We've got a rental firm that wants driverless sweepers for plazas, footways and kerb edges, about 200 a year. Their customers aren't gentle: the machines get bumped into bollards, left out in the rain and handed to someone new every week. A machine has to lift grit, leaves and drinks cans, sweep at least 1.4 m in one pass, and clean 0.4 m out beyond its right side so the body can stay clear of kerbs and benches. A knock out there mustn't wreck it. It carries 100 kg of litter, and one person empties it by hand with no single lift over 30 kg.

It works six hours on a charge, and their depots have 48 V chargers. It has to keep the dust damped for that whole shift, because people are walking right beside it. Between jobs it should do 7 km/h and get up short 12% ramps, and it must turn inside a 5 m circle. It travels on their trailers, which give 3.2 m by 1.5 m of bed and 2.0 m of height, so that's the limit in transport trim with everything counted. Keep it under 650 kg empty. Anyone standing on either side must be able to stop it, and if it touches somebody it has to stop by itself.

We're a small vehicle builder working mostly in steel fabrication. There's no press line here, and a couple of fitters build each machine from start to finish. They and the rental firm's mechanics need to get at the wearing parts and the battery without stripping the machine down.

**Design reasoning**

**What the shift and the trailer allow**

I budget 500 kg empty. A tally of the groups comes nearer 550 kg, so I use that for loads. With 100 kg of litter and 67 kg of water the machine weighs 717 kg, or 7.0 kN.

Six hours from a pack that fits between the axles is the harder limit. A 48 V, 8.2 kWh lithium iron phosphate pack gives 8.2 / 6 = 1.37 kW on average, and that decides how litter is picked up. Suction needs a duct that passes a can. At 150 bore and 30 m/s it moves 0.53 m³/s, and at 3 kPa that is 1.6 kW of air power before fan losses. A bristle roller 300 across and 600 long needs 14 N m at 500 rpm, which is 733 W. I take the roller and leave a 500 W fan only the dust.

**Three wheels**

Four wheels with 40° of lock at the inner one, on this wheelbase of 1,140, would swing the outer brush round a circle of over 6 m. One front wheel turning ±70° puts the turning centre 1,140 / tan 70° = 415 from the centreline, and the widest point then stays inside 4.6 m, whatever the angle of the outer brush's arm. Three wheels also stand on uneven paving without suspension. The price is tipping over the front diagonals, so the axle drive lies low, and battery and water stand straight on the chassis deck.

Steering at standstill is the worst case. With 40% of the weight (2.8 kN) on a tyre 110 wide, the scrub torque is about 0.7 × 2,814 × 0.110 / √8 = 77 N m. The servo gives 100 rated and 250 peak. Two taper roller bearings in a turned housing carry the nose. The stem's last shoulder stops 2 short of the servo's hollow shaft, so the wheel's weight never rests on the gearbox.

On a 12% ramp with 2% rolling drag the axle needs 7,034 × 0.14 × 0.21 = 207 N m. The bought transaxle gives 330 at peak and 130 continuously, so ramps must be short. Its 100 rpm on 420 wheels is 7.9 km/h.

At full lock that speed would mean 2.2² / 0.415 = 11.7 m/s² sideways, and the machine would tip. So the traction controller cuts speed as the steering turns and allows 1 m/s² sideways, which leaves √0.415 = 0.64 m/s at full lock. The line from front to rear tyre, over which the machine tips, runs 246 from the centre of gravity. Were that as much as 1 m up, it would take 9.81 × 0.246 = 2.4 m/s² across the line, and at full lock 1.3 acts there.

**Reaching past the flank**

A fixed brush that cleans 0.4 m outside a one-metre body ends 900 from the centreline. With a corner brush standing 660 out on the other side, that makes 1.56 m, too wide for the trailer. So two 520 corner brushes feed the roller, and a third, 620 across, sits on a swinging arm at the right of the nose. At its working angle it reaches about 450 past the flank, and the three, with the roller covering the gap in the middle, span 1.61 m. Drawn in, it lies ahead of the nose.

The corner brushes hang on parallelograms with 160 links. A single arm of that length would tip the disc by about 20° over its 57 of lift. The corner brushes' rigid discs end 5 inside the flank, so of them only the bristles meet a bollard. Each lift rod's pin runs in a slot: the rod lifts, and the brush rides the road under its own weight.

The arm gives way in stages. Two levers cross at its elbow like scissors, and one spring holds them shut with 285 N at 115 from the pin. That is 33 N m. Sweeping loads the elbow with the motor's rated 10 N m and about 54 × 0.255 = 14 N m of drag, so it stays straight. The motor's peak of 20 N m would just open it, so the driver's limit has to be set below 33 − 14 = 19. A push of 33 / 0.255 = 130 N at the brush does, and it springs back. At 30° of yield the resistance is 63 N m. Beyond that a brass stud with a 4 mm neck shears at about 2.5 kN, below the 3 kN that the swing actuator holds. With a lever of 78 that is about 420 N at the brush. A stud is a quick change; a bent arm is not.

The actuators push 1,000 N. Lifting some 11 kg of brush head takes 108 × 0.41 / 0.095 = 466 N. Swinging it takes about 35 N m, from 0.5 × 108 × 0.47 = 25 of drag and 10 of motor reaction, against at least 71 N m at either end of the stroke.

**Frame, litter and skin**

With no press line, the chassis is S235 box tube, 50 × 30 × 3, sawn and jig-welded. The piece to watch is the front member. Half the front wheel's load acts 240 from a rail, and the wheel stands 95 ahead of the member, which raises the load by 455 / 360: 1,407 × 455 / 360 × 0.24 = 427 N m, or 79 MPa on 5.4 cm³. A 2.5-fold bump gives 198 MPa, which S235 would still bear. Full side grip at the tyre adds 1,970 × 0.515 × 455 / 360 × 0.24 / 0.67 = 459 N m, another 85 MPa. Together that is 198 + 85 = 283 MPa, so this one member is of S355. Should the grip rise with the bump, it would add 2.5 × 85 = 213 MPa and pass 355 too; that case is to be tested, with the help that deck and face frame give. As the sum stands it fails, so before release the member needs a thicker wall or gussets, worked out together with the fatigue of its welds. Brackets are laser-cut plate, many of them tumbled to break their edges.

The roller throws litter at 20° through an outlet 94 high into a stainless hopper, since wet litter eats paint. One large bin of 100 kg would need tipping gear, and each of four bins of 25 litres would weigh about 50 kg brimful of wet sand. So eight aluminium bins stand in two rows of four, with 8 litres each in front and 13 behind, and the heaviest comes to 13 × 1.95 + 1.3 = 27 kg. The edge between the rows is 180 high, level with the lower edge of the throw, so that litter reaches the rear row. The hopper runs 730 out of the tail on telescopic slides.

The large curved skins are vacuum-formed ASA, 3.5 nominal, which needs one mould a panel. The flanks are fixed at one pillar and may grow 2.5 either way at the others. Only the pods, their caps and the mast cover are injection moulded, being small, closed shapes; the pods come four to a machine. The tank is rotomoulded HDPE with six hollow ties between its broad faces.

**Stopping, wiring and access**

Two stop buttons, the contact strips at nose and tail, and the charging socket's plug switch share two closed channels of a safety relay. It drops the main and drive contactors, so every drive loses power and the axle brake closes. Nothing drives with a plug in.

The electronics sit in a gasketed aluminium box over the battery. Looms leave through two bulkhead connectors, so the box comes out whole. Cable and hose cross the arm's pivots in slack loops and pass the elbow at its axis.

The fitters start from the coated frame. They add axle and steering, then roller, corner brushes and arm, then tank, fan and hopper, then the skins. Battery and electronics box follow through the left front doorway, 583 by 570, and then doors and roof. They come out the same way, the box first, because the battery must rise 147 to pass the doorway's lower edge. The worn roller slides out on the ground through the right side. The filter comes out through the tail door.

**Check against the brief**

- Swept width 1.4 m: 1.61 m over the bristle tips, but to be tested. The brushes are tilted, so the two on the right leave a strip between them unless their bristles are pressed about 15 into the road. Reach 0.4 m: met, 0.45 m over the tips.
- Trailer 3.2 × 1.5 × 2.0 m: met, about 2.8 × 1.32 × 1.79 m with the arm drawn in, over bristles, tail edge and lidar.
- Under 650 kg: met on the tally, about 550 kg; to be weighed.
- Turning circle 5 m: met, at most about 4.5 m over the outer brush.
- 7 km/h: met, 7.9, but slower in tight bends. Short 12% ramps: met on peak torque. Side tipping on slopes is to be tested.
- 100 kg of litter: met with litter of 100 / 84 = 1.2 kg/l and more, such as damp grit; leaves and cans fill the 84 litres before they weigh that much. The slides are rated 220 kg a pair. Lifts under 30 kg: met, 27 kg for a rear bin brimful of wet sand. How the throw shares the litter between the two rows is to be tested. The front bins' forward handles stand in its way: there the throw runs from 121 to 215 above the bin's floor and the handle from 150 to 170, so a can of 66 strikes it and may drop short of the rear row.
- 48 V charging: met on voltage, but the depots' chargers need a plug with our two pilot pins. Six hours: missed at full rating. Roller, fan and brushes then draw at least 1.75 kW and would empty the pack in under five hours, before driving and electronics are counted. The hours at lighter work are to be tested.
- Dust damped all shift: met on water. At 2.5 bar three nozzles of 4 l/h would empty the 62 litres above the outlet in 5.2 hours, so the pump's bypass is set to 1.5 bar: 62 / (12 × √0.6) = 6.7 hours. Whether the weaker mist still holds the dust down is to be tested.
- Grit, leaves and cans: to be tested. The throat ahead of the bristles is 39, so a can has to be dragged through.
- Knocks on the outer brush: the stages are sized; the stud's shear load is to be tested. Missed for a push straight along the arm, which finds no give in it. Drawn fully in and pushed through the last of its yield, the arm can graze the apron, so the swing must stop short of there, at an angle still to be worked out.
- Stop from either side: met, one button on each rear flank.
- Stop on touch: partly missed. The tail edge should manage it: reversing is held to 0.2 m/s, and a stop within about 25, against 30 of overtravel, is to be tested. But it is 800 long and leaves nearly 100 bare at each rear corner. The nose strips cover only the corners and leave about 620 between them to the sensors. Flanks and pods have no contact strip either, and the arm's switch only slows the machine. At full speed the machine also rolls on after a front contact.
- Bollard knocks on skins and pods, and handling by a new user every week: not shown, both to be tried on a prototype.
- Rain: to be tested. Access to wearing parts: met for roller and filter, as above, and for the brush discs, on three bolts each. Not shown for the belt: its motor's screws lie up to 65 ahead of the left hatch's opening, which may have to reach further forward. Access to the battery: met with a detour, since the electronics box comes out first, by four screws and its plugs, and the battery's 75 kg need a hoist.

One more watch point is the roller belt. At a service factor of 1.4 it must be listed for 1.03 kW, which suits single shifts and not round-the-clock work.

These changes come next. The model that follows has none of them yet, and all of them hold up its release.

1. Contact edges on the relay must also guard the nose's middle, rear corners, flanks, pods and outer brush, and a safety-rated scanner must slow the machine before a touch. Speed and overtravel have to be worked out.
2. The pack must grow to 1.75 × 6 = 10.5 kWh plus driving and electronics, which adds over 20 kg and takes deck room. Its size and its place have to be worked out.
3. The outer brush's head must slip back along its arm once a shear bolt breaks; load and travel have to be worked out.
4. The front bins' forward handles must come out of the throw, yet stay within reach when the bins are full; their place has to be worked out.
5. The front member must get its thicker wall or gussets, and the arm's swing its inner limit, both as said above.

design.py (build123d, millimetres) builds the pieces and their assembly, and ends with product, the parts list, where each made piece names the folder of its shop programs. Its other words: bodies: what moves as one, the first standing still; joins: how the copies of a body hold; joints: a tree, each at 0 in the pose drawn; stops: copies that meet at the end of a range; loops: pins that close a linkage; couples: gears, screws, belts and cables; followers: pushed along until they touch; rolls: how it runs on the floor; springs: their two ends; cables: drawn only; order: each copy with the way it comes from, and how far; show: about six seconds of the product at work; along: threaded on before the wire is fixed; carries: the load of its use; yearly: how many are made in a year; spec: the ratings, loads, sizes and flows of such a product; drives: what moves each axis; tools: tool points with their payload. Part 1 of 7:

FILE: design.py
"""Driverless three-wheel pavement sweeper with two corner brushes, an outreach brush and a pick-up roller.

The nose is at y = 0, the tail toward +y, the machine's left toward +x. Body panels are drawn from this vehicle datum.
"""
import math
from functools import cache
from itertools import groupby

from build123d import *


# Body section
HALF, WAIST_Z, SIDE_R = 500, 640, 6600  # upright below the waist, one arc above it
ROOF_Z, CROWN_R, SHOULDER_R = 1474, 1400, 130
WALL = 3.5
SEAM, SEAM_Z, SKIRT_Z = 3, 1309, 115
FLANK_END, TAIL_Y, TAIL_Z, TAIL_R = 2003, 2100, 215, 35
MOUTH_R, FLOOR_R, POCKET_R, POCKET_DRAFT, FACE_HEIGHT = 10, 8, 15, 22, 56.2

# Face; u runs across it, v up it, depths go back from its apex
FACE_Y, FACE_Z, FACE_LEAN, FACE_R = 28, 945, 10, 4000
BROW_V, WAIST_V, CHIN_V, CHIN_R, JAW_R = 550, -296, -529, 1150, 170
FACE_BACK, RIM, LAND, FLOOR_EDGE = 75, 22, 37, 95
LAMP_X, LAMP_Y, LAMP_Z, DISH_R, LAMP_BARREL = 295, 32, 735, 96, 120
WINDOW_V, WINDOW_W, WINDOW_H = 273, 166, 76
EYE_U, EYE_V, EYE_D = 63, 120, 66
FRONT_SONARS = [(157, -123), (-157, -123)]
BROW_SCREWS = [(141, 486), (-141, 486), (379, 413), (-379, 413)]
CARRIER_SCREWS = [(153, 117), (-153, 117)]
SURROUND_SCREWS = [(425, -100), (-425, -100), (200, -445), (-200, -445)]
CARRIER_DEPTH, SPACER_D, SPACER_BORE = 44, 14, 8
BEAM_V, BEAM_L = 196, 880
CAMERA_POSTS = [(u, BEAM_V + v) for u in (-95, 95) for v in (-12, 12)]
APRON_U, APRON_V, CHEEK_V, APRON_T = 178, -713, -528, 2
FOLD_U, FOLD_ANGLE, FOLD_TIP = 215, 50, (250, 200)
PLATE_V, PLATE_W, PLATE_H = -586, 300, 90
PLATE_SCREWS = [(138, PLATE_V), (-138, PLATE_V)]
APRON_SCREWS = [(168, -545), (168, -680)]
CORNER_SCREW = (195, -680)
EDGE_BREAK = 0.3  # on cut edges that a hand meets: small pieces are tumbled, large flat ones chamfered, the others dressed by hand
BUMPER_U, BUMPER_V, BUMPER_L, BUMPER_STUDS, BUMPER_LEAD = 310, -509, 198, (35, 140), 88

# Flanks and doors
DOOR_Z, DOOR_H, DOOR_GAP, DOOR_R, REBATE, FLANGE = 975, 630, 6, 25, 22, 52
DOORS = [(400, 1110), (1180, 1630)]
DOOR_WAYS = [(DOORS[0][0] + 75, DOORS[0][1] - FLANGE), (DOORS[1][0] + FLANGE, DOORS[1][1] - FLANGE)]  # the front door's seal runs between its pull and its lock
DOOR_WAY_H, SEAL_W, STRAP_REACH, STRAP_TAB_H, STRAP_SAG = DOOR_H - 60, 10, 250, 60, 190
HINGE_S, HINGE_OUT, HINGE_LEAF, DOOR_SWING = 200, 2.5, 9.5, 100
SCREW_IN, LOCK_IN, LOCK_HOLE, HANDLE_IN, HANDLE_W, HANDLE_H = 22, 88, 19.2, 47, 36, 180
LOUVRE_Y, LOUVRE_L, LOUVRE_Z, LOUVRE_PITCH, LOUVRES = 250, 95, 665, 39.5, 10
LOUVRE_SLOT, LOUVRE_DROP = 6, 12  # each rib is the hood of a slot in its underside
COVER_Y, COVER_Z, COVER_W, COVER_H, COVER_SCREW, COVER_HEAD = 250, 1143, 150, 142, 55, 32
HATCH_Y, HATCH_Z, HATCH_W, HATCH_H, HATCH_LAP, HATCH_WAY = 1000, 285, 410, 340, 30, 310
HATCH_SCREWS = [(a, b) for a in (-190, 190) for b in (-140, 140)]
BRUSH_CUT = [(244, 305, 30), (555, 305, 40), (772, SKIRT_Z, 10)]
NOSE_Z, ARCH_R, KICK_Y = 412, 250, 1760
SIDE_SONAR_Y, SIDE_SONAR_Z = (110, 1145, 1876), 755
STOP_Y, STOP_Z, SPEAKER_Y, SPEAKER_Z = 1740, 1232, 228, 450
FLANK_STUD_Y, SLIP_HOLE = (350, 1030, 1820), 13  # a flank is fixed at one pillar, and may grow 2.5 either way at its other fixings
POD_X, POD_Y, POD_Z, POD_R, POD_H, POD_ARM, POD_ANGLE = 573, 40, 1232, 56, 72, 64, 25.5
POD_REAR_Y, POD_SCREW_Y, POD_CABLE_Y, POD_DRAFT, MOULDED_WALL = 2140, (215, 275), 245, 1.5, 3
POD_CAP_H, POD_CAP_SCREWS = 14, [(32, 0), (-32, 0)]
POD_TOWERS, POD_BOSS_H, POD_DRAIN = [*POD_CAP_SCREWS, (-82, 144)], 11, (-40, 85)
POD_EDGE_R, POD_TIP_R, MOULDED_R = 5, 5.5, MOULDED_WALL / 2  # no inside corner between walls has less than half the wall
TOWER_R, TOWER_DRAFT, CAP_WELL_R = 7, 2, 5
POD_GATE = (-52, 108)  # under the arm, where nothing seats

# Roof
MAST_Y, MAST_H, MAST_COLLAR, MAST_BASE_R, MAST_TOP_R, PAD_Z = 705, 198, 18, 108, 78, 1476
LIDAR_BASE_H, LIDAR_WINDOW_H = 24, 76
ANTENNA_Y = (405, 1370)
LID_Y, LID_W, LID_L, LID_Z = 1660, 580, 320, 1484
LID_SCREWS = [(a, b) for a in (-265, 265) for b in (-135, 135)]
MAST_PCD, LIDAR_PCD, MAST_WAY = 164, 118, 25

# Tail
TAIL_DOOR_W, TAIL_DOOR_Z, TAIL_DOOR_H, TAIL_REBATE, TAIL_HINGE_S, TAIL_DOOR_T = 769, 611, 628, 18.5, 200, 4
TAIL_PANEL_Z, TAIL_PANEL_H, TAIL_PANEL_S, TAIL_LOCK_Z = 1110, 300, 110, 470
TAIL_LAMP_X, TAIL_LAMP_Z, TAIL_EYE_Z, SOCKET_X, SOCKET_Z, RESET_X = 270, 1130, 1190, -190, 1030, -80
TAIL_SONAR_X, TAIL_BUMPER_Z, TAIL_BUMPER_L, TAIL_BUMPER_STUDS, TAIL_BUMPER_LEAD = 430, 268, 800, (-330, 0, 330), 300
TAIL_BUMPER_Y, TAIL_STUD_L, STAY_D, STAY_TAP = 2190, 35, 20, (8, 24)  # the contact edge's face leads the rear pods by 44
TAIL_VENT_X, TAIL_VENT_Z = 135, 1197
LINER_T, LINER_DEPTH, LINER_DRAFT, LINER_RIDGE, LINER_WELL, LINER_LAND = 2.5, 16, 30, (678, 568), (490, 280), 18
LEAF_L, LEAF_W, LEAF_SCREWS = 40, 32, [(-22, -11.5), (-22, 11.5)]

# Chassis and upper frame
RAIL_W, RAIL_H, RAIL_X, RAIL_Z, RAIL_END, SILL_X, SILL_END = 30, 50, 335, 515, 2070, 480, 2000
TUBE, TUBE_WALL, TUBE_R = 25, 3, 4
CROSS_Y, NECK_X = (435, 795, 1225), 95
TOP_X, TOP_Z, POST_Z, TRAY_Z = 436, 1307.5, 700, 850
FILTER_POST_Y, TRAY_POST_Y, GALLOWS_Y = (1290, 1590, 1745, 1900), (500, 955), 557
DECK_T, DECK_BAR_Y, DECK_BAR_X, DECK_BAR_T = 3, (597, 953, 995, 1205), 250, 10
ROOF_POST_X, ROOF_PLATE_T = 30, 6

# Wheels and steering
WHEEL_R, WHEEL_W, WHEEL_PCD, TRACK = 210, 110, 100, 880
FRONT_Y, REAR_Y, STEER_LOCK = 340, 1480, 70
AXLE_PAD_Z, AXLE_PLATE_T, AXLE_BOLT_Y, STRUT_Y = 250, 12, 48, 95
FORK_IN, FORK_T, CROWN_Z, CROWN_T, AXLE_TAP = 80, 10, 438, 15, 30
STEM_KEY_L, STEM_CAP_H = 56, 26
STEM_END_PLAY = 2  # under the gearbox's hollow shaft, so that only the taper bearings carry the nose
LOWER_CONE_Z, UPPER_CUP_Z, TAPER_T, HOUSING_PCD = 478, 551, 18.25, 116
CUP_SEAT, BALL_SEAT = 35.98, 25.995  # radii of the bearing seats
STEER_PLATE_T, HAT_Z, HAT_X, HAT_FOOT_X, HAT_T, SERVO_HOLES = 8, 606, 100, 130, 6, 50

# Disc brushes; heights along a brush's axis start at its tips
BRUSH_H, DISC_T, BRUSH_PCD = 150, 20, 76
HEAD_H, HEAD_T, GEARMOTOR_R, GEARMOTOR_H, GEARMOTOR_PCD = 165, 6, 55, 140, 84
CORNER_X, CORNER_Y, CORNER_R, CORNER_DISC_R, CORNER_TILT, CORNER_BOW = 400, 545, 260, 95, 6, 22  # only bristles stand out beyond the flank
LINK_L, LINK_W, LINK_DOWN, LINK_Y, LINK_Z, LINK_STEP, CHEEK_T = 160, 36, 22, 783, 366, 70, 4
CORNER_HANG_Y, HANGER_H, SLOT_AHEAD, CHEEK_BACK, LINK_EAR = 600, 90, 30, 20, 15

# Outreach arm; x runs out along it from the kingpin
KING_X, KING_Y, ARM_ANGLE = -300, 245, 223
ARM_Z, INNER, OUTER, LUG_T, PIVOT_END = 290, 40, 50, 6, 22
LIFT_X, ELBOW_X, BUFFER, ARM_END = 60, 215, 30, 425
ARM_BRUSH_X, ARM_BRUSH_R, ARM_DISC_R, ARM_TILT = 470, 310, 165, 8
HEAD_BOLT_X, ARM_ROD_X, ARM_HANG_X = (362, 404), 155, 158
TIE_X, TIE_H, TIE_EAR = 422, 46, 15  # the head's ears pass outside the bumper when the arm is raised
ARM_RUN_X, ARM_RUN_Z, ARM_HOSE_Y, ELBOW_LOOP_Z = (330, 390), 320, 10, 341  # lead and hose cross the elbow at its axis, then lie on the tube to pass under the bumper
SPRING_REACH, SPRING_Y, SPRING_D, SPRING_WIRE, SPRING_HOOK = 115, 88, 32, 4.5, 18  # behind the elbow, and to each side
PEG_REACH, PEG_R, PEG_H, LEVER_BORE, LEVER_FLANGE, LEVER_PLAY = 55, 10, 26, 18, 1, 0.2
VANE_REACH, SWITCH_X, SWITCH, SWITCH_SCREW_Y, ARM_SHIM = 30, 177, (12, 32, 13), 11, 1
SHEAR_NECK, SHEAR_GROOVE, SHEAR_SHANK, ANCHOR_D = 4, 1, 18, 16
KERB_ANGLE, KERB_REACH, KERB_DROP, KERB_SCREWS = -32, 228, 14, (105, 140)
ARM_NOZZLE, CORNER_NOZZLE = (172, 43), (152, 0)
LEVER_R, LEVER_ANGLE, SWING_BASE = 87, 113, (-229, 522)

# Actuators and pins
LONG_STROKE, SWING_STROKE, SHORT_STROKE = 120, 100, 40
CLOSED = {LONG_STROKE: 247, SWING_STROKE: 227, SHORT_STROKE: 152}  # eye to eye
LONG_LIFT, SHORT_LIFT, ROLLER_LIFT = 57, 25, 18  # of the stroke; the rest lets the brush down as its bristles wear
CORNER_FLOAT, LUG_FLOAT = 50, 12  # each lift rod's pin runs in a slot: the rod only lifts, and the brush rides the road under its own weight
EYE_W, LUG_H, STUD_COLLAR = 20, 25, 14

# Roller, hopper and filter
ROLLER_Y, ROLLER_R, ROLLER_L, ROLLER_PIVOT, ROLLER_MOTOR = 1020, 150, 600, (790, 230), (832, 405)
ROLLER_ARM_X, ROLLER_ARM_T, ROLLER_HANG_Y, CUP_PCD, ROLLER_MOTOR_PCD, END_TAP = 320, 8, 895, 67, 90, 23
BELT_X, BELT_W, BELT_PITCH, SMALL_TEETH, LARGE_TEETH, BELT_SLIDE = 339, 25, 5, 16, 96, 4
SMALL_HUB_X, SET_SCREW_X = 325, 331  # the small pulley's hub reaches into the drive arm's slot
PULLEY_WEB_X, PULLEY_WEB_T = 351, 8  # the large pulley's web clears the bearing cup's screws, and its rim runs round the cup
GUARD_H, GUARD_T, GUARD_EYE, GUARD_POST_RUN = 42, 2, 38, (75, 190)
HOOD = [(830, 100), (830, 215), (861, 290), (930, 358), (1236.6, 471)]  # a can passes under its edge, and 39 ahead of the bristle tips; it throws at 20 degrees
BACK_WALL = [(1192, 78), (1192, 335), (1236.3, 374)]
HOUSING_SCREW_Y, SIDE_T, HOOD_T, OUTLET_Y, HOUSING_SHIM = (990, 1090, 1180), 3, 2, 1240, 2
SKIRT_HEAD, SKIRT_SCREW_X, SKIRT_T = 11, (-280, 0, 280), 4
CURTAIN_T, CURTAIN_Z, FINGERS = 1, 20, 30
SIDE_SCREW_Z, SKIRT_SCREW_Y, SIDE_EDGE_Z, SCALLOP_Y = 66, (848, 935, 1115, 1183), 52, 1002
ARCH, DOOR_LUG = [(867, SIDE_EDGE_Z), (867, 250, 60), (960, 340, 60), (1173, 340, 90), (1173, SIDE_EDGE_Z)], (1050, 354)
MOUTH_Z, MOUTH_W, MOUTH_H, MOUTH_STEP = 426, 570, 100, 6  # the hopper's mouth is a step higher than the housing's, so that no edge stands in the throw
HOPPER_Y, HOPPER_L, HOPPER_W, HOPPER_Z, HOPPER_TOP, HOPPER_T = 1248, 760, 632, 335, 693, 1.5
RAMP_L, RAMP_ANGLE = 55, 20
BIN_W, BIN_GAP, BIN_SLOPE = 154, 2.5, 35
FRONT_BIN, REAR_BIN = (367, 180, 55), (330, 290, 180)  # length, height and lip: four of 8 litres, and four of 13 behind them, open toward the mouth
BIN_HANDLE_Y = (175, 330), (155, 290)  # in a front bin and in a rear one
SLIDE_T, SLIDE_H, SLIDE_WEB, SLIDE_RACE, SLIDE_Z, SLIDE_TRAVEL, RUNNER_T = 19, 76, 2.5, 10, 590, 730, 8
RUNNER_SCREWS, SLIDE_SCREWS, BRACKET_SCREWS = (-280, -90, 90, 280), (-310, 0, 310), (-345, 0, 345)  # from the hopper's middle
BRACKET_SCREW_X, BRACKET_T, CATCH_Y, CATCH_STROKE = 333, 3, 2035, 13
FILTER_Y, FILTER_W, FILTER_L, FILTER_H, BOX_W, BOX_L, BOX_H = 1770, 500, 430, 70, 620, 450, 250
BOX_LID_T, BOX_GAP, SHAKER_T = 6, 2, 5
FILTER_SEAL, FILTER_SQUEEZE, MOUNT_H, MOUNT_SQUEEZE = 8, 2, 12, 1
PORT_W, PORT_H, PORT_LAND, PORT_T, PORT_EAR, COVER_T = 590, 160, 12, 5, 40, 3
COVER_KNOBS = [(a, b) for a in (-322, 322) for b in (40, 145)]
FILTER_KNOBS = [(s * (FILTER_W / 2 + 9), b) for s in (-1, 1) for b in (-120, 120)]  # their posts locate the filter and limit the squeeze of its seal
LID_KNOBS = [(a, b) for a in (-200, 200) for b in (-240, 240)]
SHAKER_LEAD = (-250, -170)
FAN_PCD, FAN_OUTLET_X, FAN_OUTLET_Z, FAN_OUTLET_Y, SPIGOT_R, DUCT_BORE_R = 270, 95, 62, 230, 49.3, 50

# Supply, water and electronics
BATTERY = (640, 328, 270)
TANK, TANK_Y, TANK_WALL, TANK_SEAT, FILLER_X, FILLER_REACH, STRAINER = (800, 190, 520), 1100, 4, 6, 320, 200, (-45, 45)
TANK_PLAY, TANK_PAD_T, CLAMP_W, TIE_ROD_L = 7, 6, 30, 545  # the play at each end takes the moulding's scatter of 1% and its growth in the heat
FLUTE_PITCH, FLUTE_R, FLUTE_DEPTH, TANK_TIE_Z, TANK_TIE_R = 2 * DECK_BAR_X / 3, 48, 10, (160, 330), (16, 32)
PUMP_AT, VALVE_AT = (240, 520), (0, 535)
TRAY_Y, TRAY_L, TRAY_T, LID_H = 720, 500, 5, 160
TRAY_SCREWS = [(a, b) for a in (-330, -110, 110, 330) for b in (-236, 236)] + [(-371, 0), (371, 0)]
BULKHEAD_L, BULKHEAD_H, BULKHEAD_Z, BULKHEAD_IN, BULKHEAD_OUT = 410, 36, 114, 6, 13
BULKHEAD_SCREWS = [(a, b) for a in (-190, 0, 190) for b in (-26, 26)]
VENT_X, VENT_W, VENT_D, VENT_OUT, VENT_IN, GRILLE_OUT = 225, 140, 120, 26, 20, 18
VENT_SCREWS = [(a, b) for a in (-60, 60) for b in (-60, 60)]
MODULES = {  # place on the tray, then length, width and height
    "Traction controller": ((235, 150), (170, 120, 70)),
    "Main contactor": ((75, 150), (56, 60, 70)),
    "Fuse box": ((-40, 150), (90, 110, 45)),
    "Converter": ((-235, 150), (190, 110, 55)),
    "Steering driver": ((265, 10), (120, 90, 45)),
    "Roller driver": ((100, 10), (120, 90, 45)),
    "Brush driver": ((-75, 10), (140, 90, 45)),
    "Safety relay": ((-265, 10), (100, 45, 75)),
    "Drive contactor": ((-215, -55), (50, 45, 55)),
    "Charge contactor": ((-305, -55), (50, 45, 55)),
    "Fuse block": ((-265, 64), (90, 40, 35)),
    "Autonomy computer": ((205, -120), (230, 130, 75)),
    "Network unit": ((-275, -140), (110, 90, 35)),
}
BOARD_AT, BOARD_L, BOARD_W, BOARD_T, BOARD_LIFT = (-60, -140), 180, 110, 1.6, 8
BOARD_HOLES = [(a, b) for a in (-85, 0, 85) for b in (-50, 50)]

X, Y, Z = Vector(1, 0, 0), Vector(0, 1, 0), Vector(0, 0, 1)
ON, UNDER = (Align.CENTER, Align.CENTER, Align.MIN), (Align.CENTER, Align.CENTER, Align.MAX)
CUT, COMMON = Mode.SUBTRACT, Mode.INTERSECT
SIDES = (1, -1)  # left, right


def sin(a):
    return math.sin(math.radians(a))


def cos(a):
    return math.cos(math.radians(a))


def tan(a):
    return math.tan(math.radians(a))


def at(point, up=Z, along=None):
    """A place: its origin, where its z points and where its x points."""
    up = Vector(up)
    return Location(Plane(origin=point, x_dir=along or (X if abs(up.X) < 1e-6 else Y.cross(up) if abs(up.Y) > 1e-6 else Y), z_dir=up))


def spot(place, *point):
    return (place * Pos(*point)).position


def way(place, direction=Z):
    return spot(place, Vector(direction)) - place.position


def ring(pcd, count, start=45):
    return [(pcd / 2 * cos(start + 360 * k / count), pcd / 2 * sin(start + 360 * k / count)) for k in range(count)]


def side_frame(z, side=1, y=0):
    """On the flank's outer face at a height: x runs aft, z outward."""
    lean = math.degrees(math.asin(max(z - WAIST_Z, 0) / SIDE_R))
    return at((side * (HALF - SIDE_R * (1 - cos(lean))), y, z), (side * cos(lean), 0, sin(lean)), Y)


def sag(u, v):
    return FACE_R - math.sqrt(FACE_R**2 - u * u - v * v)


def on_face(u, v):
    return at((u, v, -sag(u, v)), (u, v, FACE_R - sag(u, v)))


def face_back_y(z, depth):
    return FACE_Y + depth / cos(FACE_LEAN) + (z - FACE_Z) * tan(FACE_LEAN)


FLIP = Rot(180, 0, 0)
RAIL_TOP, RAIL_BOTTOM, RAIL_IN, RAIL_OUT = RAIL_Z + RAIL_H / 2, RAIL_Z - RAIL_H / 2, RAIL_X - RAIL_W / 2, RAIL_X + RAIL_W / 2
SILL_IN, POST_X, DECK_Z = SILL_X - RAIL_W / 2, RAIL_OUT + TUBE / 2, RAIL_TOP + DECK_T
FRAME_BACK, EAVES_Z = FACE_BACK + 3, SEAM_Z + SEAM / 2
TAIL_FLOOR_Y = TAIL_Y - TAIL_REBATE - WALL
PILLAR_Y = [y for a, b in DOORS for y in (a + SCREW_IN, b - SCREW_IN)]
FIXED_Y = PILLAR_Y[1]
SLIP_Y = [y for y in PILLAR_Y if y != FIXED_Y]
BOW_Y = (ANTENNA_Y[0], MAST_Y, ANTENNA_Y[1], TAIL_FLOOR_Y - 1.5 * TUBE)
OUTRIGGER_Y = (CROSS_Y[1], CROSS_Y[2], REAR_Y, SILL_END - RAIL_W / 2)
FACE = at((0, FACE_Y, FACE_Z), (0, -cos(FACE_LEAN), sin(FACE_LEAN)))
SIDE = {s: side_frame(DOOR_Z, s) for s in SIDES}
TAIL = at((0, TAIL_Y, 0), Y, -X)  # its x runs to the right, its y up
ARM = Pos(KING_X, KING_Y) * Rot(0, 0, ARM_ANGLE)
HEAD = Pos(ARM_BRUSH_X, 0, ARM_BRUSH_R * sin(ARM_TILT) + 1) * Rot(0, ARM_TILT, 0)  # in the arm's frame
CORNER = {s: Pos(s * CORNER_X, CORNER_Y, CORNER_R * sin(CORNER_TILT) + 1) * Rot(0, 0, -90) * Rot(0, CORNER_TILT, 0) for s in SIDES}
BRUSHES = [CORNER[1], CORNER[-1], ARM * HEAD]
CARRIER_PIN = (LINK_Y - LINK_L * cos(LINK_DOWN), LINK_Z - LINK_L * sin(LINK_DOWN))
CORNER_ROD = (CARRIER_PIN[0] - SLOT_AHEAD, CARRIER_PIN[1])
CHEEK_IN = LINK_W / 2 + 1.3
CAP_Z = DECK_Z - LUG_T
OUTER_X = ELBOW_X + 33
HOPPER_MID, FILTER_Z = HOPPER_Y + HOPPER_L / 2, POST_Z + HOOD_T
FILTER_SEAT = FILTER_SEAL - FILTER_SQUEEZE
FAN_Z = FILTER_Z + BOX_H + 2 * BOX_LID_T + BOX_GAP


def holes(places, d, depth=40):
    """Bores each place along -z; a pair of numbers is a point on the sketch plane, bored right through."""
    with Locations(*[p if isinstance(p, Location) else Pos(*p, depth / 2) for p in places]):
        Cylinder(d / 2, depth, align=UNDER, mode=CUT)


def outline(points, r=0):
    """A closed sketch through corners; a corner may carry its own radius."""
    with BuildSketch() as sketch:
        Polygon(*[p[:2] for p in points], align=None)
        for p in points:
            if radius := p[2] if len(p) > 2 else r:
                fillet(sketch.vertices().sort_by_distance(p[:2])[0], radius)
    return sketch.sketch


def hull(*circles):
    """A sketch drawn taut round circles (x, y, r) that are listed anticlockwise."""
    spans = []
    for (x0, y0, r0), (x1, y1, r1) in zip(circles, circles[1:] + circles[:1]):
        a = math.degrees(math.atan2(y1 - y0, x1 - x0) - math.acos((r0 - r1) / math.hypot(x1 - x0, y1 - y0)))
        spans.append((a, (x0 + r0 * cos(a), y0 + r0 * sin(a)), (x1 + r1 * cos(a), y1 + r1 * sin(a))))
    with BuildSketch() as sketch:
        with BuildLine():
            for (x, y, r), (a0, _, start), (a1, end, onward) in zip(circles, spans[-1:] + spans, spans):
                middle = a0 + (a1 - a0) % 360 / 2
                ThreePointArc(start, (x + r * cos(middle), y + r * sin(middle)), end)
                Line(end, onward)
        make_face()
    return sketch.sketch


def bent(points, t, r=None):
    """The section of a folded sheet, from the corners of its middle line."""
    points = [Vector(p) for p in points]
    runs = [(b - a).normalized() for a, b in zip(points, points[1:])]
    faces = []
    for side in SIDES:
        normals = [Z.cross(run) * side for run in runs]
        corners = [(points[0] + normals[0] * t / 2, 0)]
        for p, a, b, n, m in zip(points[1:], runs, runs[1:], normals, normals[1:]):
            corners.append((p + (n + m) * t / 2 / (1 + n.dot(m)), (r or t) + t * (a.cross(b).Z * side < 0)))
        faces += [(p.X, p.Y, radius) for p, radius in [*corners, (points[-1] + normals[-1] * t / 2, 0)]][::side]
    return outline(faces)


def box_section(w, h):
    with BuildSketch() as sketch:
        RectangleRounded(w, h, TUBE_R)
        RectangleRounded(w - 2 * TUBE_WALL, h - 2 * TUBE_WALL, TUBE_R - TUBE_WALL, mode=CUT)
    return sketch.sketch


def band(w, h, r, width):
    """A sketch of that width round an opening w by h."""
    with BuildSketch() as sketch:
        RectangleRounded(w + 2 * width, h + 2 * width, r + width)
        RectangleRounded(w, h, r, mode=CUT)
    return sketch.sketch


def spin(points, mode=Mode.ADD):
    """Revolves a half section (radius, height) about z."""
    revolve(Plane.XZ * outline(points), Axis.Z, mode=mode)


def pad(sketch, amount, direction=Z, mode=Mode.ADD, taper=0):
    extrude(sketch, amount, dir=direction, mode=mode, taper=taper)


# ---------------------------------------------------------------- Skin

def blend(a, a_r, b, b_r, r):
    """Where a radius r that lies inside two arcs (centre, radius) touches each, on the +x side."""
    a, b = Vector(a), Vector(b)
    d = (b - a).length
    run = ((a_r - r) ** 2 - (b_r - r) ** 2 + d * d) / (2 * d)
    rise = Z.cross(b - a) / d * math.sqrt((a_r - r) ** 2 - run * run)
    centre = max((a + (b - a) * run / d + rise * s for s in SIDES), key=lambda p: p.X)
    return [centre + (centre - c).normalized() * r for c in (a, b)]


def across(p):
    return Vector(-p.X, p.Y)


def body_section(inset, bottom=0, foot_r=0):
    """The body's outline seen from the front."""
    crown, side = blend((0, ROOF_Z - CROWN_R), CROWN_R - inset, (HALF - SIDE_R, WAIST_Z), SIDE_R - inset, SHOULDER_R - inset)
    waist, foot = Vector(HALF - inset, WAIST_Z), Vector(HALF - inset, bottom)
    with BuildSketch() as sketch:
        with BuildLine():
            RadiusArc(across(crown), crown, CROWN_R - inset)
            for a, b, r in ((crown, side, SHOULDER_R), (side, waist, SIDE_R)):
                RadiusArc(a, b, r - inset)
                RadiusArc(across(b), across(a), r - inset)
            Polyline(waist, foot, across(foot), across(waist))
        make_face()
        if foot_r:
            fillet(sketch.vertices().group_by(Axis.Y)[0], foot_r)
    return sketch.sketch


def face_outline(inset):
    flank = (HALF - SIDE_R, WAIST_V), SIDE_R - inset
    brow, temple = blend((0, BROW_V - CROWN_R), CROWN_R - inset, *flank, SHOULDER_R - inset)
    chin, jaw = blend((0, CHIN_V + CHIN_R), CHIN_R - inset, *flank, JAW_R - inset)
    with BuildSketch() as sketch:
        with BuildLine():
            RadiusArc(across(brow), brow, CROWN_R - inset)
            RadiusArc(chin, across(chin), CHIN_R - inset)
            for a, b, r in ((brow, temple, SHOULDER_R), (temple, jaw, SIDE_R), (jaw, chin, JAW_R)):
                RadiusArc(a, b, r - inset)
                RadiusArc(across(b), across(a), r - inset)
        make_face()
    return sketch.sketch


def dome(inset):
    return Solid.make_sphere(FACE_R - inset, Plane((0, 0, -FACE_R), x_dir=-Z, z_dir=Y))


def body_prism(inset):
    return Solid.extrude((Plane.XZ.offset(100) * body_section(inset)).face(), Y * (TAIL_Y + 200))


@cache
def pocket(w, h, r, depth, inset):
    """A drafted recess whose mouth is w by h at z = 0; inset gives the back of its wall."""
    grow = inset / cos(POCKET_DRAFT) - (depth + inset) * tan(POCKET_DRAFT)
    with BuildPart() as p:
        with BuildSketch(Plane.XY.offset(-depth - inset)):
            RectangleRounded(w + 2 * grow, h + 2 * grow, r + grow)
        extrude(amount=depth + inset + 15, taper=-POCKET_DRAFT)
        fillet(p.edges().group_by(Axis.Z)[0], FLOOR_R + inset)
    return p.part


def sink(builder, recess, on_skin, r):
    """Sinks a recess into the skin and rounds its mouth."""
    add(recess, mode=CUT)
    mouth = [e for e in builder.edges(Select.LAST) if all(on_skin(e @ t) for t in (0.2, 0.7)) and recess.distance_to(e @ 0.5) < 0.01]
    fillet(sorted(mouth, key=builder.edges().index), r)


def lamp_place(side):
    return at((side * LAMP_X, LAMP_Y, LAMP_Z), -Y)


@cache
def face_mould(inset):
    with BuildPart() as p:
        Box(1100, 1200, 90, align=UNDER)
        add(dome(inset), mode=COMMON)
        for s in SIDES:  # headlamp dishes, level with the road
            lamp = FACE.inverse() * lamp_place(s)
            mouth = DISH_R + inset / cos(20)
            cone = on_face(lamp.position.X, lamp.position.Y) * Pos(0, 0, -60) * Solid.make_cone(mouth - 60 * tan(20), mouth + 10 * tan(20), 70)
            dish = cone.split(Plane(lamp).offset(-inset))
            sink(p, dish, lambda q: abs((q + Z * FACE_R).length - FACE_R + inset) < 0.01, MOUTH_R - inset)
    return p.part


def face_seat(u, v):
    """The floor of a screw's spot face."""
    return Pos(u, v, -sag(u, v) - 6 * math.hypot(u, v) / FACE_R - 0.3)


def face_trim():
    with BuildSketch() as sketch:
        add(face_outline(RIM))
        with Locations((0, WINDOW_V)):
            SlotOverall(WINDOW_W + 2, WINDOW_H + 2, mode=CUT)
        with Locations((EYE_U, EYE_V), (-EYE_U, EYE_V)):
            Circle(EYE_D / 2 + 1, mode=CUT)
        with Locations(*[tuple((FACE.inverse() * lamp_place(s)).position)[:2] for s in SIDES]):
            Circle(LAMP_BARREL / 2 + 3, mode=CUT)
    return sketch.sketch


@cache
def make_face_panel():
    with BuildPart() as p:
        add(face_mould(0))
        add(face_mould(WALL), mode=CUT)
        pad(Pos(0, 0, -FACE_HEIGHT) * face_trim(), 110, mode=COMMON)  # its two headlamp dishes are cut level underneath
        holes([on_face(*q) * Pos(0, 0, 5) for q in FRONT_SONARS], 22, 15)
        holes([face_seat(*q) * Pos(0, 0, 5) for q in BROW_SCREWS + CARRIER_SCREWS], 6.6, 15)
        holes([face_seat(*q) * FLIP for q in BROW_SCREWS + CARRIER_SCREWS], 12, 10)
    return p.part


@cache
def surround_mould(inset, glue_line=0.2):
    draft, below, land = 12, 40, WALL + glue_line + inset  # the face panel is bonded to this land

    def on_dome(q):
        return abs((q + Z * FACE_R).length - FACE_R + land) < 0.01

    with BuildPart() as p:
        loft([Pos(0, 0, h - FACE_BACK) * face_outline(inset / cos(draft) + h * tan(draft)) for h in (-below, FACE_BACK)], ruled=True)
        add(dome(land), mode=COMMON)
        fillet([e for e in p.edges() if on_dome(e @ 0.5)], 12 - inset)
        with BuildPart(mode=Mode.PRIVATE) as recess:
            loft([Pos(0, 0, WALL - FACE_BACK - inset + h) * face_outline(LAND + 7 - inset * tan(45 - draft / 2) - h * tan(draft)) for h in (0, FACE_BACK)], ruled=True)
            fillet(recess.edges().group_by(Axis.Z)[0], FLOOR_R + inset)
        sink(p, recess.part, on_dome, MOUTH_R - inset)
    return p.part


@cache
def make_surround():
    with BuildPart() as p:
        add(surround_mould(0))
        add(surround_mould(WALL), mode=CUT)
        split(bisect_by=Plane.XY.offset(-FACE_BACK))
        pad(face_outline(FLOOR_EDGE), 100, -Z, CUT)
        holes([Pos(*q, 5 - FACE_BACK) for q in BROW_SCREWS + SURROUND_SCREWS], 6.6, 10)
    return p.part


@cache
def louvre(inset):
    """An embossed rib, blended into the skin."""
    crest, foot, height = 20 - inset, 16 + inset, 4
    slope = math.degrees(math.acos(1 - height / (crest + foot)))
    toe, turn = ((crest + foot) * sin(slope), -inset), (crest * sin(slope), height - inset - crest * (1 - cos(slope)))
    with BuildPart() as p:
        with BuildSketch(Plane.YZ):
            with BuildLine():
                RadiusArc((-turn[0], turn[1]), turn, crest)
                for s in SIDES:
                    RadiusArc((s * turn[0], turn[1]), (s * toe[0], toe[1]), -s * foot)
                Polyline(toe, (toe[0], -10), (-toe[0], -10), (-toe[0], toe[1]))
            make_face()
        extrude(amount=LOUVRE_L / 2, both=True)
        end = p.faces().sort_by(Axis.X)[-1].split(Plane.XZ, Keep.BOTTOM)
        nose = Solid.revolve(end, 180, Axis((LOUVRE_L / 2, 0, 0), -Z))
        add([nose, Rot(0, 0, 180) * nose], clean=False)
    return p.part


@cache
def flank_mould(inset):
    """The left flank's form, with its embossed ribs and door rebates."""
    with BuildPart() as p:
        add(body_prism(inset))
        for a, b in DOORS:
            rebate = SIDE[1] * Pos((a + b) / 2, 0) * pocket(b - a + 2 * DOOR_GAP + 1, DOOR_H + 2 * DOOR_GAP + 2, DOOR_R + DOOR_GAP, REBATE, inset)
            sink(p, rebate, lambda q: abs(math.hypot(q.X - HALF + SIDE_R, q.Z - WAIST_Z) - SIDE_R + inset) < 0.01, POCKET_R - inset)
        with Locations(*[side_frame(LOUVRE_Z + k * LOUVRE_PITCH, 1, LOUVRE_Y) * Pos(0, 0, -0.1) for k in range(LOUVRES)]):
            add(louvre(inset))
    return p.part


def pod_holes(side, ys):
    return [side_frame(POD_Z + POD_H / 2, side, y) for at_y in ys for y in (at_y, POD_Y + POD_REAR_Y - at_y)]


def cover_holes(side):
    return [side_frame(COVER_Z, side, COVER_Y + s * COVER_SCREW) for s in SIDES]


def cover_head(side):
    return side_frame(COVER_Z + COVER_HEAD, side, COVER_Y)


def hatch_place(side):
    return side_frame(HATCH_Z, side, HATCH_Y)


def flank_trim(side):
    """x runs aft, y up. The right flank's nose is open for the outreach arm."""
    top = SEAM_Z - SEAM / 2
    nose = [(137, 230, 8), BRUSH_CUT[0]] if side > 0 else [(150, NOSE_Z, 20), (205, BRUSH_CUT[0][1], 20)]
    fore, aft, head = ROLLER_Y - HATCH_WAY / 2, ROLLER_Y + HATCH_WAY / 2, HATCH_Z + HATCH_H / 2 - HATCH_LAP
    hatch = [(fore, SKIRT_Z, 5), (fore, head, 20), (aft, head, 20), (aft, SKIRT_Z, 5)]  # open to the hem: the roller slides out on the ground
    with BuildSketch() as sketch:
        add(outline([*[(face_back_y(z, FACE_BACK + 1), z) for z in (top, NOSE_Z)], *nose, *BRUSH_CUT[1:], *hatch, (KICK_Y, SKIRT_Z, 60), (FLANK_END, TAIL_Z), (FLANK_END, top)]))
        with Locations((REAR_Y - 15, WHEEL_R)):
            Circle(ARCH_R, mode=CUT)
        for a, b in DOOR_WAYS:
            with Locations(((a + b) / 2, DOOR_Z)):
                RectangleRounded(b - a, DOOR_WAY_H, DOOR_R, mode=CUT)
        with Locations((COVER_Y, COVER_Z - 20)):
            RectangleRounded(80, 80, 12, mode=CUT)
    return sketch.sketch


LOUVRE_SLOTS = [(LOUVRE_Y, LOUVRE_Z + k * LOUVRE_PITCH - LOUVRE_DROP) for k in range(LOUVRES)]


def flank(side):
    """Either flank, drawn on the left side."""
    with BuildPart() as p:
        add(flank_mould(0))
        add(flank_mould(WALL), mode=CUT)
        pad(Plane.YZ.offset(HALF - 100) * flank_trim(side), 120, X, COMMON)
        with BuildSketch(Plane.YZ.offset(HALF - 30)):
            with Locations(*LOUVRE_SLOTS):
                SlotOverall(LOUVRE_L, LOUVRE_SLOT)
        extrude(amount=40, mode=CUT)
        out = Pos(0, 0, 2)
        for ys, d in (([FIXED_Y], 6.6), (SLIP_Y, SLIP_HOLE)):
            holes([SIDE[1] * Pos(y, s * HINGE_S, -REBATE) * out for y in ys for s in SIDES], d, 8)
        holes([q * out for q in pod_holes(1, POD_SCREW_Y) + cover_holes(1) + [cover_head(1)]], 6.6, 8)
        holes([q * out for q in pod_holes(1, [POD_CABLE_Y])], 12, 8)
        holes([hatch_place(1) * Pos(*q) * out for q in HATCH_SCREWS], 9, 8)
        holes([side_frame(SIDE_SONAR_Z, 1, y) * out for y in SIDE_SONAR_Y], 22, 8)
        holes([side_frame(STOP_Z, 1, STOP_Y) * out], 22.3, 8)  # 22 mm control device, IEC 60947-5-1
    return p.part


@cache
def make_left_flank():
    with BuildPart() as p:
        add(flank(1))
        holes([side_frame(SPEAKER_Z, 1, SPEAKER_Y) * Pos(*q, 2) for q in [(0, 0), *ring(44, 6, 30), *ring(88, 12, 0)]], 6, 8)
    return p.part


@cache
def make_right_flank():
    with BuildPart() as p:
        add(flank(-1))
        mirror(about=Plane.YZ, mode=Mode.REPLACE)
    return p.part


@cache
def door_mould(inset):
    with BuildPart() as p:
        with BuildSketch(Plane.YZ):
            with Locations((0, -SIDE_R)):
                Circle(SIDE_R - inset)
            Rectangle(DOOR_H + 200, 200, mode=COMMON)
        extrude(amount=500, both=True)
    return p.part


def door_trim(k):
    length = DOORS[k][1] - DOORS[k][0]
    with BuildSketch() as sketch:
        RectangleRounded(length, DOOR_H, DOOR_R)
        with Locations((LOCK_IN - length / 2, 0)):
            Circle(LOCK_HOLE / 2, mode=CUT)
        if k == 0:
            with Locations((HANDLE_IN - length / 2, 0)):
                RectangleRounded(HANDLE_W - 6, HANDLE_H - 6, 10, mode=CUT)
    return sketch.sketch


def door(k):
    """A side door; turned over it fits the other side."""
    with BuildPart() as p:
        add(door_mould(0))
        add(door_mould(WALL), mode=CUT)
        extrude(door_trim(k), 30, both=True, mode=COMMON)
    return p.part


@cache
def make_front_door():
    return door(0)


@cache
def make_rear_door():
    return door(1)


@cache
def make_roller_hatch():
    with BuildPart() as p:
        with BuildSketch():
            RectangleRounded(HATCH_W, HATCH_H, 12)
        extrude(amount=2)
        holes(HATCH_SCREWS, 6.6)
    return p.part


@cache
def make_service_cover():
    with BuildPart() as p:
        with BuildSketch():
            RectangleRounded(COVER_W, COVER_H, 12)
        extrude(amount=2)
        holes([(s * COVER_SCREW, 0) for s in SIDES], 6)
        holes([(0, COVER_HEAD)], 6.6)
    return p.part


@cache
def roof_mould(inset):
    def on_crown(q):
        return abs(math.hypot(q.X, q.Z - ROOF_Z + CROWN_R) - CROWN_R + inset) < 0.01

    with BuildPart() as p:
        add(body_prism(inset))
        with BuildSketch(Plane.XY.offset(LID_Z - inset)) as plinth:  # hatch over the fan
            with Locations((0, LID_Y)):
                RectangleRounded(LID_W + 16 - 2 * inset * tan(30), LID_L + 16 - 2 * inset * tan(30), 38 - inset * tan(30))
        pad(plinth.sketch, 70, -Z, taper=-30)
        foot = [e for e in p.edges(Select.LAST) if on_crown(e @ 0.5) and abs((e @ 0.5).Y - LID_Y) < LID_L]
        fillet(sorted(foot, key=p.edges().index), FLOOR_R + inset)
        fillet(p.edges().group_by(Axis.Z)[-1], MOUTH_R - inset)
        for y, r in ((MAST_Y, MAST_BASE_R + 8), *[(y, 58) for y in ANTENNA_Y]):  # level pads
            with Locations((0, y, PAD_Z - inset)):
                Cone(r - inset * tan(7.5) + 12 / tan(15), r - inset * tan(7.5), 12, align=UNDER)
    return p.part


def roof_trim():
    """Seen from above; the brow follows the leaning face."""
    crown, side = blend((0, ROOF_Z - CROWN_R), CROWN_R, (HALF - SIDE_R, WAIST_Z), SIDE_R, SHOULDER_R)
    brow = [(x, face_back_y(z, FACE_BACK + 1)) for x, z in ((side.X + 5, EAVES_Z), (side.X - 30, side.Y + 72), (crown.X, crown.Y), (0, ROOF_Z))]
    with BuildSketch() as sketch:
        with BuildLine():
            ThreePointArc((-brow[2][0], brow[2][1]), brow[3], brow[2])
            for s in SIDES:
                ThreePointArc(*[(s * x, y) for x, y in brow[:3]])
            Polyline(brow[0], (brow[0][0], FLANK_END), (-brow[0][0], FLANK_END), (-brow[0][0], brow[0][1]))
        make_face()
        with Locations((0, LID_Y)):
            RectangleRounded(LID_W - 100, LID_L - 60, 30, mode=CUT)
    return sketch.sketch


@cache
def make_roof():
    with BuildPart() as p:
        add(roof_mould(0))
        add(roof_mould(WALL), mode=CUT)
        pad(Pos(0, 0, EAVES_Z) * roof_trim(), 200, mode=COMMON)
        holes([Pos(0, y, PAD_Z + 2) for y in (MAST_Y, *ANTENNA_Y)], 22, 10)
        holes([Pos(a, MAST_Y + b, PAD_Z + 2) for a, b in ring(MAST_PCD, 4)], 6.6, 10)
        holes([Pos(a, LID_Y + b, LID_Z + 2) for a, b in LID_SCREWS], 9, 10)
    return p.part


@cache
def make_roof_lid():
    with BuildPart() as p:
        with BuildSketch():
            RectangleRounded(LID_W, LID_L, 30)
        extrude(amount=2)
        holes(LID_SCREWS, 6.6)
    return p.part


@cache
def make_roof_gasket():
    """It lies inside the lid's screws; the washers under the lid limit its squeeze to a quarter."""
    with BuildPart() as p:
        with BuildSketch():
            RectangleRounded(LID_W - 68, LID_L - 28, 46)
            RectangleRounded(LID_W - 98, LID_L - 58, 31, mode=CUT)
        extrude(amount=3)
    return p.part


@cache
def make_pod_plate():
    """It spreads a knock on the pod over the flank."""
    with BuildPart() as p:
        with BuildSketch():
            RectangleRounded(130, 50, 12)
        extrude(amount=2)
        holes([(y - POD_CABLE_Y, 0) for y in POD_SCREW_Y], 6.6)
        holes([(0, 0)], 12)
    return p.part


@cache
def make_seam_seal():
    """It is bonded to the top rail and to the roof's eaves, and shears as the roof grows in the sun."""
    with BuildPart() as p:
        Box(15, FLANK_END - 240, 20)
    return p.part


TAIL_DOOR_SCREWS = [(a * POST_X, TAIL_DOOR_Z + b * TAIL_HINGE_S) for a in SIDES for b in SIDES]
TAIL_PANEL_SCREWS = [(a * POST_X, TAIL_PANEL_Z + b * TAIL_PANEL_S) for a in SIDES for b in SIDES]
TAIL_UNITS = [(TAIL_LAMP_X, TAIL_LAMP_Z), (-TAIL_LAMP_X, TAIL_LAMP_Z), (0, TAIL_EYE_Z), (-SOCKET_X, SOCKET_Z), (-RESET_X, SOCKET_Z)]
TAIL_SONARS = [(-s * TAIL_SONAR_X, SIDE_SONAR_Z) for s in SIDES]
TAIL_LOCK, TAIL_HINGE_X = (LOCK_IN - TAIL_DOOR_W / 2, TAIL_LOCK_Z - TAIL_DOOR_Z), (TAIL_DOOR_W + DOOR_GAP) / 2
TAIL_STRAP, STRAP_EYE_T = (TAIL_DOOR_W / 2 - STRAP_REACH, TAIL_DOOR_H / 2 - 70), 2
TAIL_LEAF_SCREWS = [(TAIL_HINGE_X + a, s * TAIL_HINGE_S + b) for s in SIDES for a, b in LEAF_SCREWS]


@cache
def tail_mould(inset):
    draft, below, depth = 4, 40, TAIL_Y - FLANK_END - SEAM
    edges = {z: inset / cos(draft) + (z + depth) * tan(draft) for z in (-depth - below, -inset)}
    with BuildPart() as p:
        loft([Pos(0, 0, z) * body_section(edge, TAIL_Z + edge, 55 - edge) for z, edge in edges.items()], ruled=True)
        fillet(p.edges().group_by(Axis.Z)[-1], TAIL_R - inset)
        for z, h in ((TAIL_DOOR_Z, TAIL_DOOR_H + 2 * DOOR_GAP), (TAIL_PANEL_Z, TAIL_PANEL_H)):
            recess = Pos(0, z) * pocket(TAIL_DOOR_W + 2 * DOOR_GAP + 1, h, DOOR_R + DOOR_GAP, TAIL_REBATE, inset)
            sink(p, recess, lambda q: abs(q.Z + inset) < 0.01, POCKET_R - inset)
    return p.part


def tail_openings():
    with BuildSketch() as sketch:
        with Locations((0, TAIL_DOOR_Z)):
            RectangleRounded(2 * RAIL_OUT, TAIL_DOOR_H - 60, 15)
        with Locations((-FAN_OUTLET_X, FAN_Z + FAN_OUTLET_Z)), GridLocations(1, 22, 1, 5):  # exhaust grille
            SlotOverall(120, 14)
        with Locations((0, TAIL_VENT_Z)), GridLocations(2 * TAIL_VENT_X, 22, 2, 3):  # the electronics' warm air leaves here
            SlotOverall(120, 14)
    return sketch.sketch


@cache
def make_tail():
    with BuildPart() as p:
        add(tail_mould(0))
        add(tail_mould(WALL), mode=CUT)
        split(bisect_by=Plane.XY.offset(FLANK_END + SEAM - TAIL_Y))
        pad(tail_openings(), 40, -Z, CUT)
        holes([Pos(*q) for q in TAIL_DOOR_SCREWS + TAIL_PANEL_SCREWS], 6.6, 30)
        holes([Pos(*q) for q in TAIL_UNITS], 20.5, 30)
        holes(TAIL_SONARS, 22, 10)
        holes([(s * POST_X, TAIL_BUMPER_Z) for s in SIDES], STAY_D + 2, 10)
        holes([(TAIL_BUMPER_LEAD, TAIL_BUMPER_Z)], 12, 10)
    return p.part


@cache
def make_tail_door():
    with BuildPart() as p:
        with BuildSketch():
            RectangleRounded(TAIL_DOOR_W, TAIL_DOOR_H, DOOR_R)
        extrude(amount=TAIL_DOOR_T)
        holes([TAIL_LOCK], LOCK_HOLE)
        holes(TAIL_LEAF_SCREWS, 5.5)
    return p.part


@cache
def liner_mould(inset):
    """A broad ridge round a well; z runs inward from the tail door."""
    land, shift, height = LINER_T - inset, 2 * inset * tan(45 - LINER_DRAFT / 2), LINER_DEPTH - LINER_T
    with BuildPart() as p:
        with Locations((0, 0, land)):
            Box(TAIL_DOOR_W + 100, TAIL_DOOR_H + 100, 20, align=UNDER)
        for (w, h), s, mode in ((LINER_RIDGE, 1, Mode.ADD), (LINER_WELL, -1, CUT)):
            with BuildSketch(Plane.XY.offset(land)):
                RectangleRounded(w - s * shift, h - s * shift, 30 - s * shift / 2)
            extrude(amount=height, taper=s * LINER_DRAFT, mode=mode)
        fillet([e for e in p.edges().filter_by_position(Axis.Z, land - 0.01, land + 0.01) if e.length < LINER_RIDGE[0]], 3 + inset)
        fillet(p.edges().group_by(Axis.Z)[-1], 3 + LINER_T - inset)
    return p.part

def liner_trim():
    with BuildSketch() as sketch:
        RectangleRounded(TAIL_DOOR_W - 10, TAIL_DOOR_H - 10, DOOR_R - 5)
        with Locations(*[(TAIL_HINGE_X, s * TAIL_HINGE_S) for s in SIDES]):
            RectangleRounded(2 * LEAF_L + 3, LEAF_W + 12, 7, mode=CUT)
        RectangleRounded(*[side - 2 * LINER_LAND for side in LINER_WELL], 12, mode=CUT)
        with Locations((TAIL_LOCK[0], -TAIL_LOCK[1])):
            Circle(18, mode=CUT)  # a socket reaches the lock's nut
        with Locations((TAIL_STRAP[0], -TAIL_STRAP[1])):
            Circle(8, mode=CUT)  # the stay's eye comes through from behind
    return sketch.sketch


@cache
def make_door_liner():
    """Bonded along both its edges, it makes a closed frame of the tail door."""
    with BuildPart() as p:
        add(liner_mould(0))
        add(liner_mould(LINER_T), mode=CUT)
        extrude(liner_trim(), 2 * LINER_DEPTH, both=True, mode=COMMON)
    return p.part


@cache
def make_apron():
    with BuildPart() as p:
        with BuildSketch():
            add(outline([(-APRON_U, APRON_V, 4), (APRON_U, APRON_V, 4), (APRON_U, WAIST_V), (-APRON_U, WAIST_V)]))
            add(face_outline(-2), mode=CUT)
        extrude(amount=APRON_T)
        holes(PLATE_SCREWS + APRON_SCREWS, 6.6)
    return p.part


@cache
def make_number_plate():
    with BuildPart() as p:
        with BuildSketch():
            RectangleRounded(PLATE_W, PLATE_H, 6)
        extrude(amount=2)
        holes([(u, v - PLATE_V) for u, v in PLATE_SCREWS], 6.6)
    return p.part


@cache
def folded_corner(broken):
    start, end = Vector(FOLD_U, APRON_V), Vector(HALF - 6, CHEEK_V)
    length, run = (end - start).length, (end - start).normalized()
    hinge, edge = Axis(start - Z * 3, run), Plane(start, x_dir=run, z_dir=Z)

    def leaf(sketch):
        with BuildPart(mode=Mode.PRIVATE) as flat:
            pad(sketch, APRON_T)
            if broken:
                chamfer([e for e in flat.edges().filter_by(Plane.XY) if abs(edge.to_local_coords(e @ 0.5).Y) > 1], broken)
        return flat.part

    with BuildPart() as p:
        with BuildSketch(mode=Mode.PRIVATE) as panel:
            add(outline([(APRON_U + SEAM, APRON_V, 4), (start.X, start.Y), (end.X, end.Y), (end.X, -385), (APRON_U + SEAM, -385)]))
            add(face_outline(-2), mode=CUT)
        add(leaf(panel.sketch))
        with BuildSketch(Plane(start, x_dir=run, z_dir=run.cross(Z))):
            Rectangle(length, APRON_T, align=(Align.MIN, Align.MIN))
        revolve(axis=hinge, revolution_arc=FOLD_ANGLE)
        add(leaf(edge * outline([(0, 0), (FOLD_TIP[0], -FOLD_TIP[1], 8), (length, 0)])).rotate(hinge, FOLD_ANGLE))  # swept back over the corner brush
        holes([Pos(*q, 3) for q in [CORNER_SCREW, *[(BUMPER_U + u, BUMPER_V) for u in (*BUMPER_STUDS, BUMPER_LEAD)]]], 6.6, 4)
    return p.part


@cache
def make_left_corner():
    return folded_corner(EDGE_BREAK)


@cache
def make_right_cheek():
    with BuildPart() as p:
        with BuildSketch():
            add(outline([(6 - HALF, CHEEK_V, 4), (-BUMPER_U + 20, CHEEK_V, 4), (-BUMPER_U + 20, -385), (6 - HALF, -385)]))
            add(face_outline(-2), mode=CUT)
        extrude(amount=APRON_T)
        holes([(-BUMPER_U - u, BUMPER_V) for u in (*BUMPER_STUDS, BUMPER_LEAD)], 6.6)
    return p.part


POD_HOME, POD_RIM = Pos(-POD_X, -POD_Y, -POD_Z), POD_H - MOULDED_WALL


def pod_corners(tub):
    """The corners that run from a pod's floor to its rim, from the neck to the tip."""
    return tub.edges().filter_by(lambda e: e.bounding_box().size.Z > POD_RIM / 2 and e.center().Y > 1).sort_by(Axis.Y)


@cache
def pod_tub(inset):
    """A drafted tub, open at the top, that ends against the flank."""
    depth = POD_RIM - inset
    with BuildPart() as p:
        with Locations((0, 0, inset)):
            Cone(POD_R - inset - depth * tan(POD_DRAFT), POD_R - inset, depth, align=ON)
        with BuildSketch(Plane.XY.offset(POD_RIM)):
            Rectangle(POD_ARM - 2 * inset, 360, rotation=POD_ANGLE, align=(Align.CENTER, Align.MIN))
        extrude(amount=-depth, taper=POD_DRAFT)
        add(POD_HOME * body_prism(-inset), mode=CUT)
    return p.part


@cache
def pod_form(inset):
    with BuildPart() as p:
        add(pod_tub(inset))
        fillet(pod_corners(p)[2:], POD_TIP_R - inset)  # heel and tip, against the flank
        fillet(pod_corners(p)[:2], MOULDED_R + inset)  # the neck
        fillet(p.edges().group_by(Axis.Z)[0], POD_EDGE_R - inset)
    return p.part


@cache
def pod_tower(inset):
    """The core of a tower that carries a screw of the lid; inset gives the tower's outside."""
    top, r = POD_RIM - POD_BOSS_H - MOULDED_WALL + inset, TOWER_R + inset
    foot = TOWER_R + 2 * MOULDED_WALL
    with BuildPart() as p:
        spin([(0, inset - 1), (foot, inset - 1), (foot, inset), (r - inset * tan(TOWER_DRAFT), inset, MOULDED_R + MOULDED_WALL - inset),
              (r - top * tan(TOWER_DRAFT), top, MOULDED_R + inset / 3), (0, top)])
    return p.part


def pod_towers(inset):
    return [Pos(*q) * pod_tower(inset) for q in POD_TOWERS]


@cache
def pod_moulding():
    with BuildPart() as p:
        add(pod_form(0))
        add(pod_form(MOULDED_WALL), mode=CUT)
        add(pod_towers(MOULDED_WALL))
        with Locations(*[(*q, POD_RIM) for q in POD_TOWERS]):
            Cone(4.2, 4, POD_BOSS_H, align=UNDER)
        fillet(p.edges(Select.LAST).group_by(Axis.Z)[0].sort_by(Axis.X), MOULDED_R / 2)
        add(pod_towers(0), mode=CUT)
        holes([Pos(*q, POD_RIM) for q in POD_TOWERS], 2.8, 20)  # the screws form their threads
        holes([Pos(0, 0, MOULDED_WALL)], 20.5, MOULDED_WALL)
        holes([POD_DRAIN], 4, 10)
    return p.part


@cache
def make_left_pod():
    """Front left and rear right. Cap and lid unscrew, and lay nuts and plug open."""
    with BuildPart() as p:
        add(pod_moulding())
        for ys, d in ((POD_SCREW_Y, 6.6), ([POD_CABLE_Y], 12)):
            holes([POD_HOME * q * Pos(0, 0, 4) for q in pod_holes(1, ys)[::2]], d, 5)
    return p.part


@cache
def make_right_pod():
    with BuildPart() as p:
        add(make_left_pod())
        mirror(about=Plane.YZ, mode=Mode.REPLACE)
    return p.part
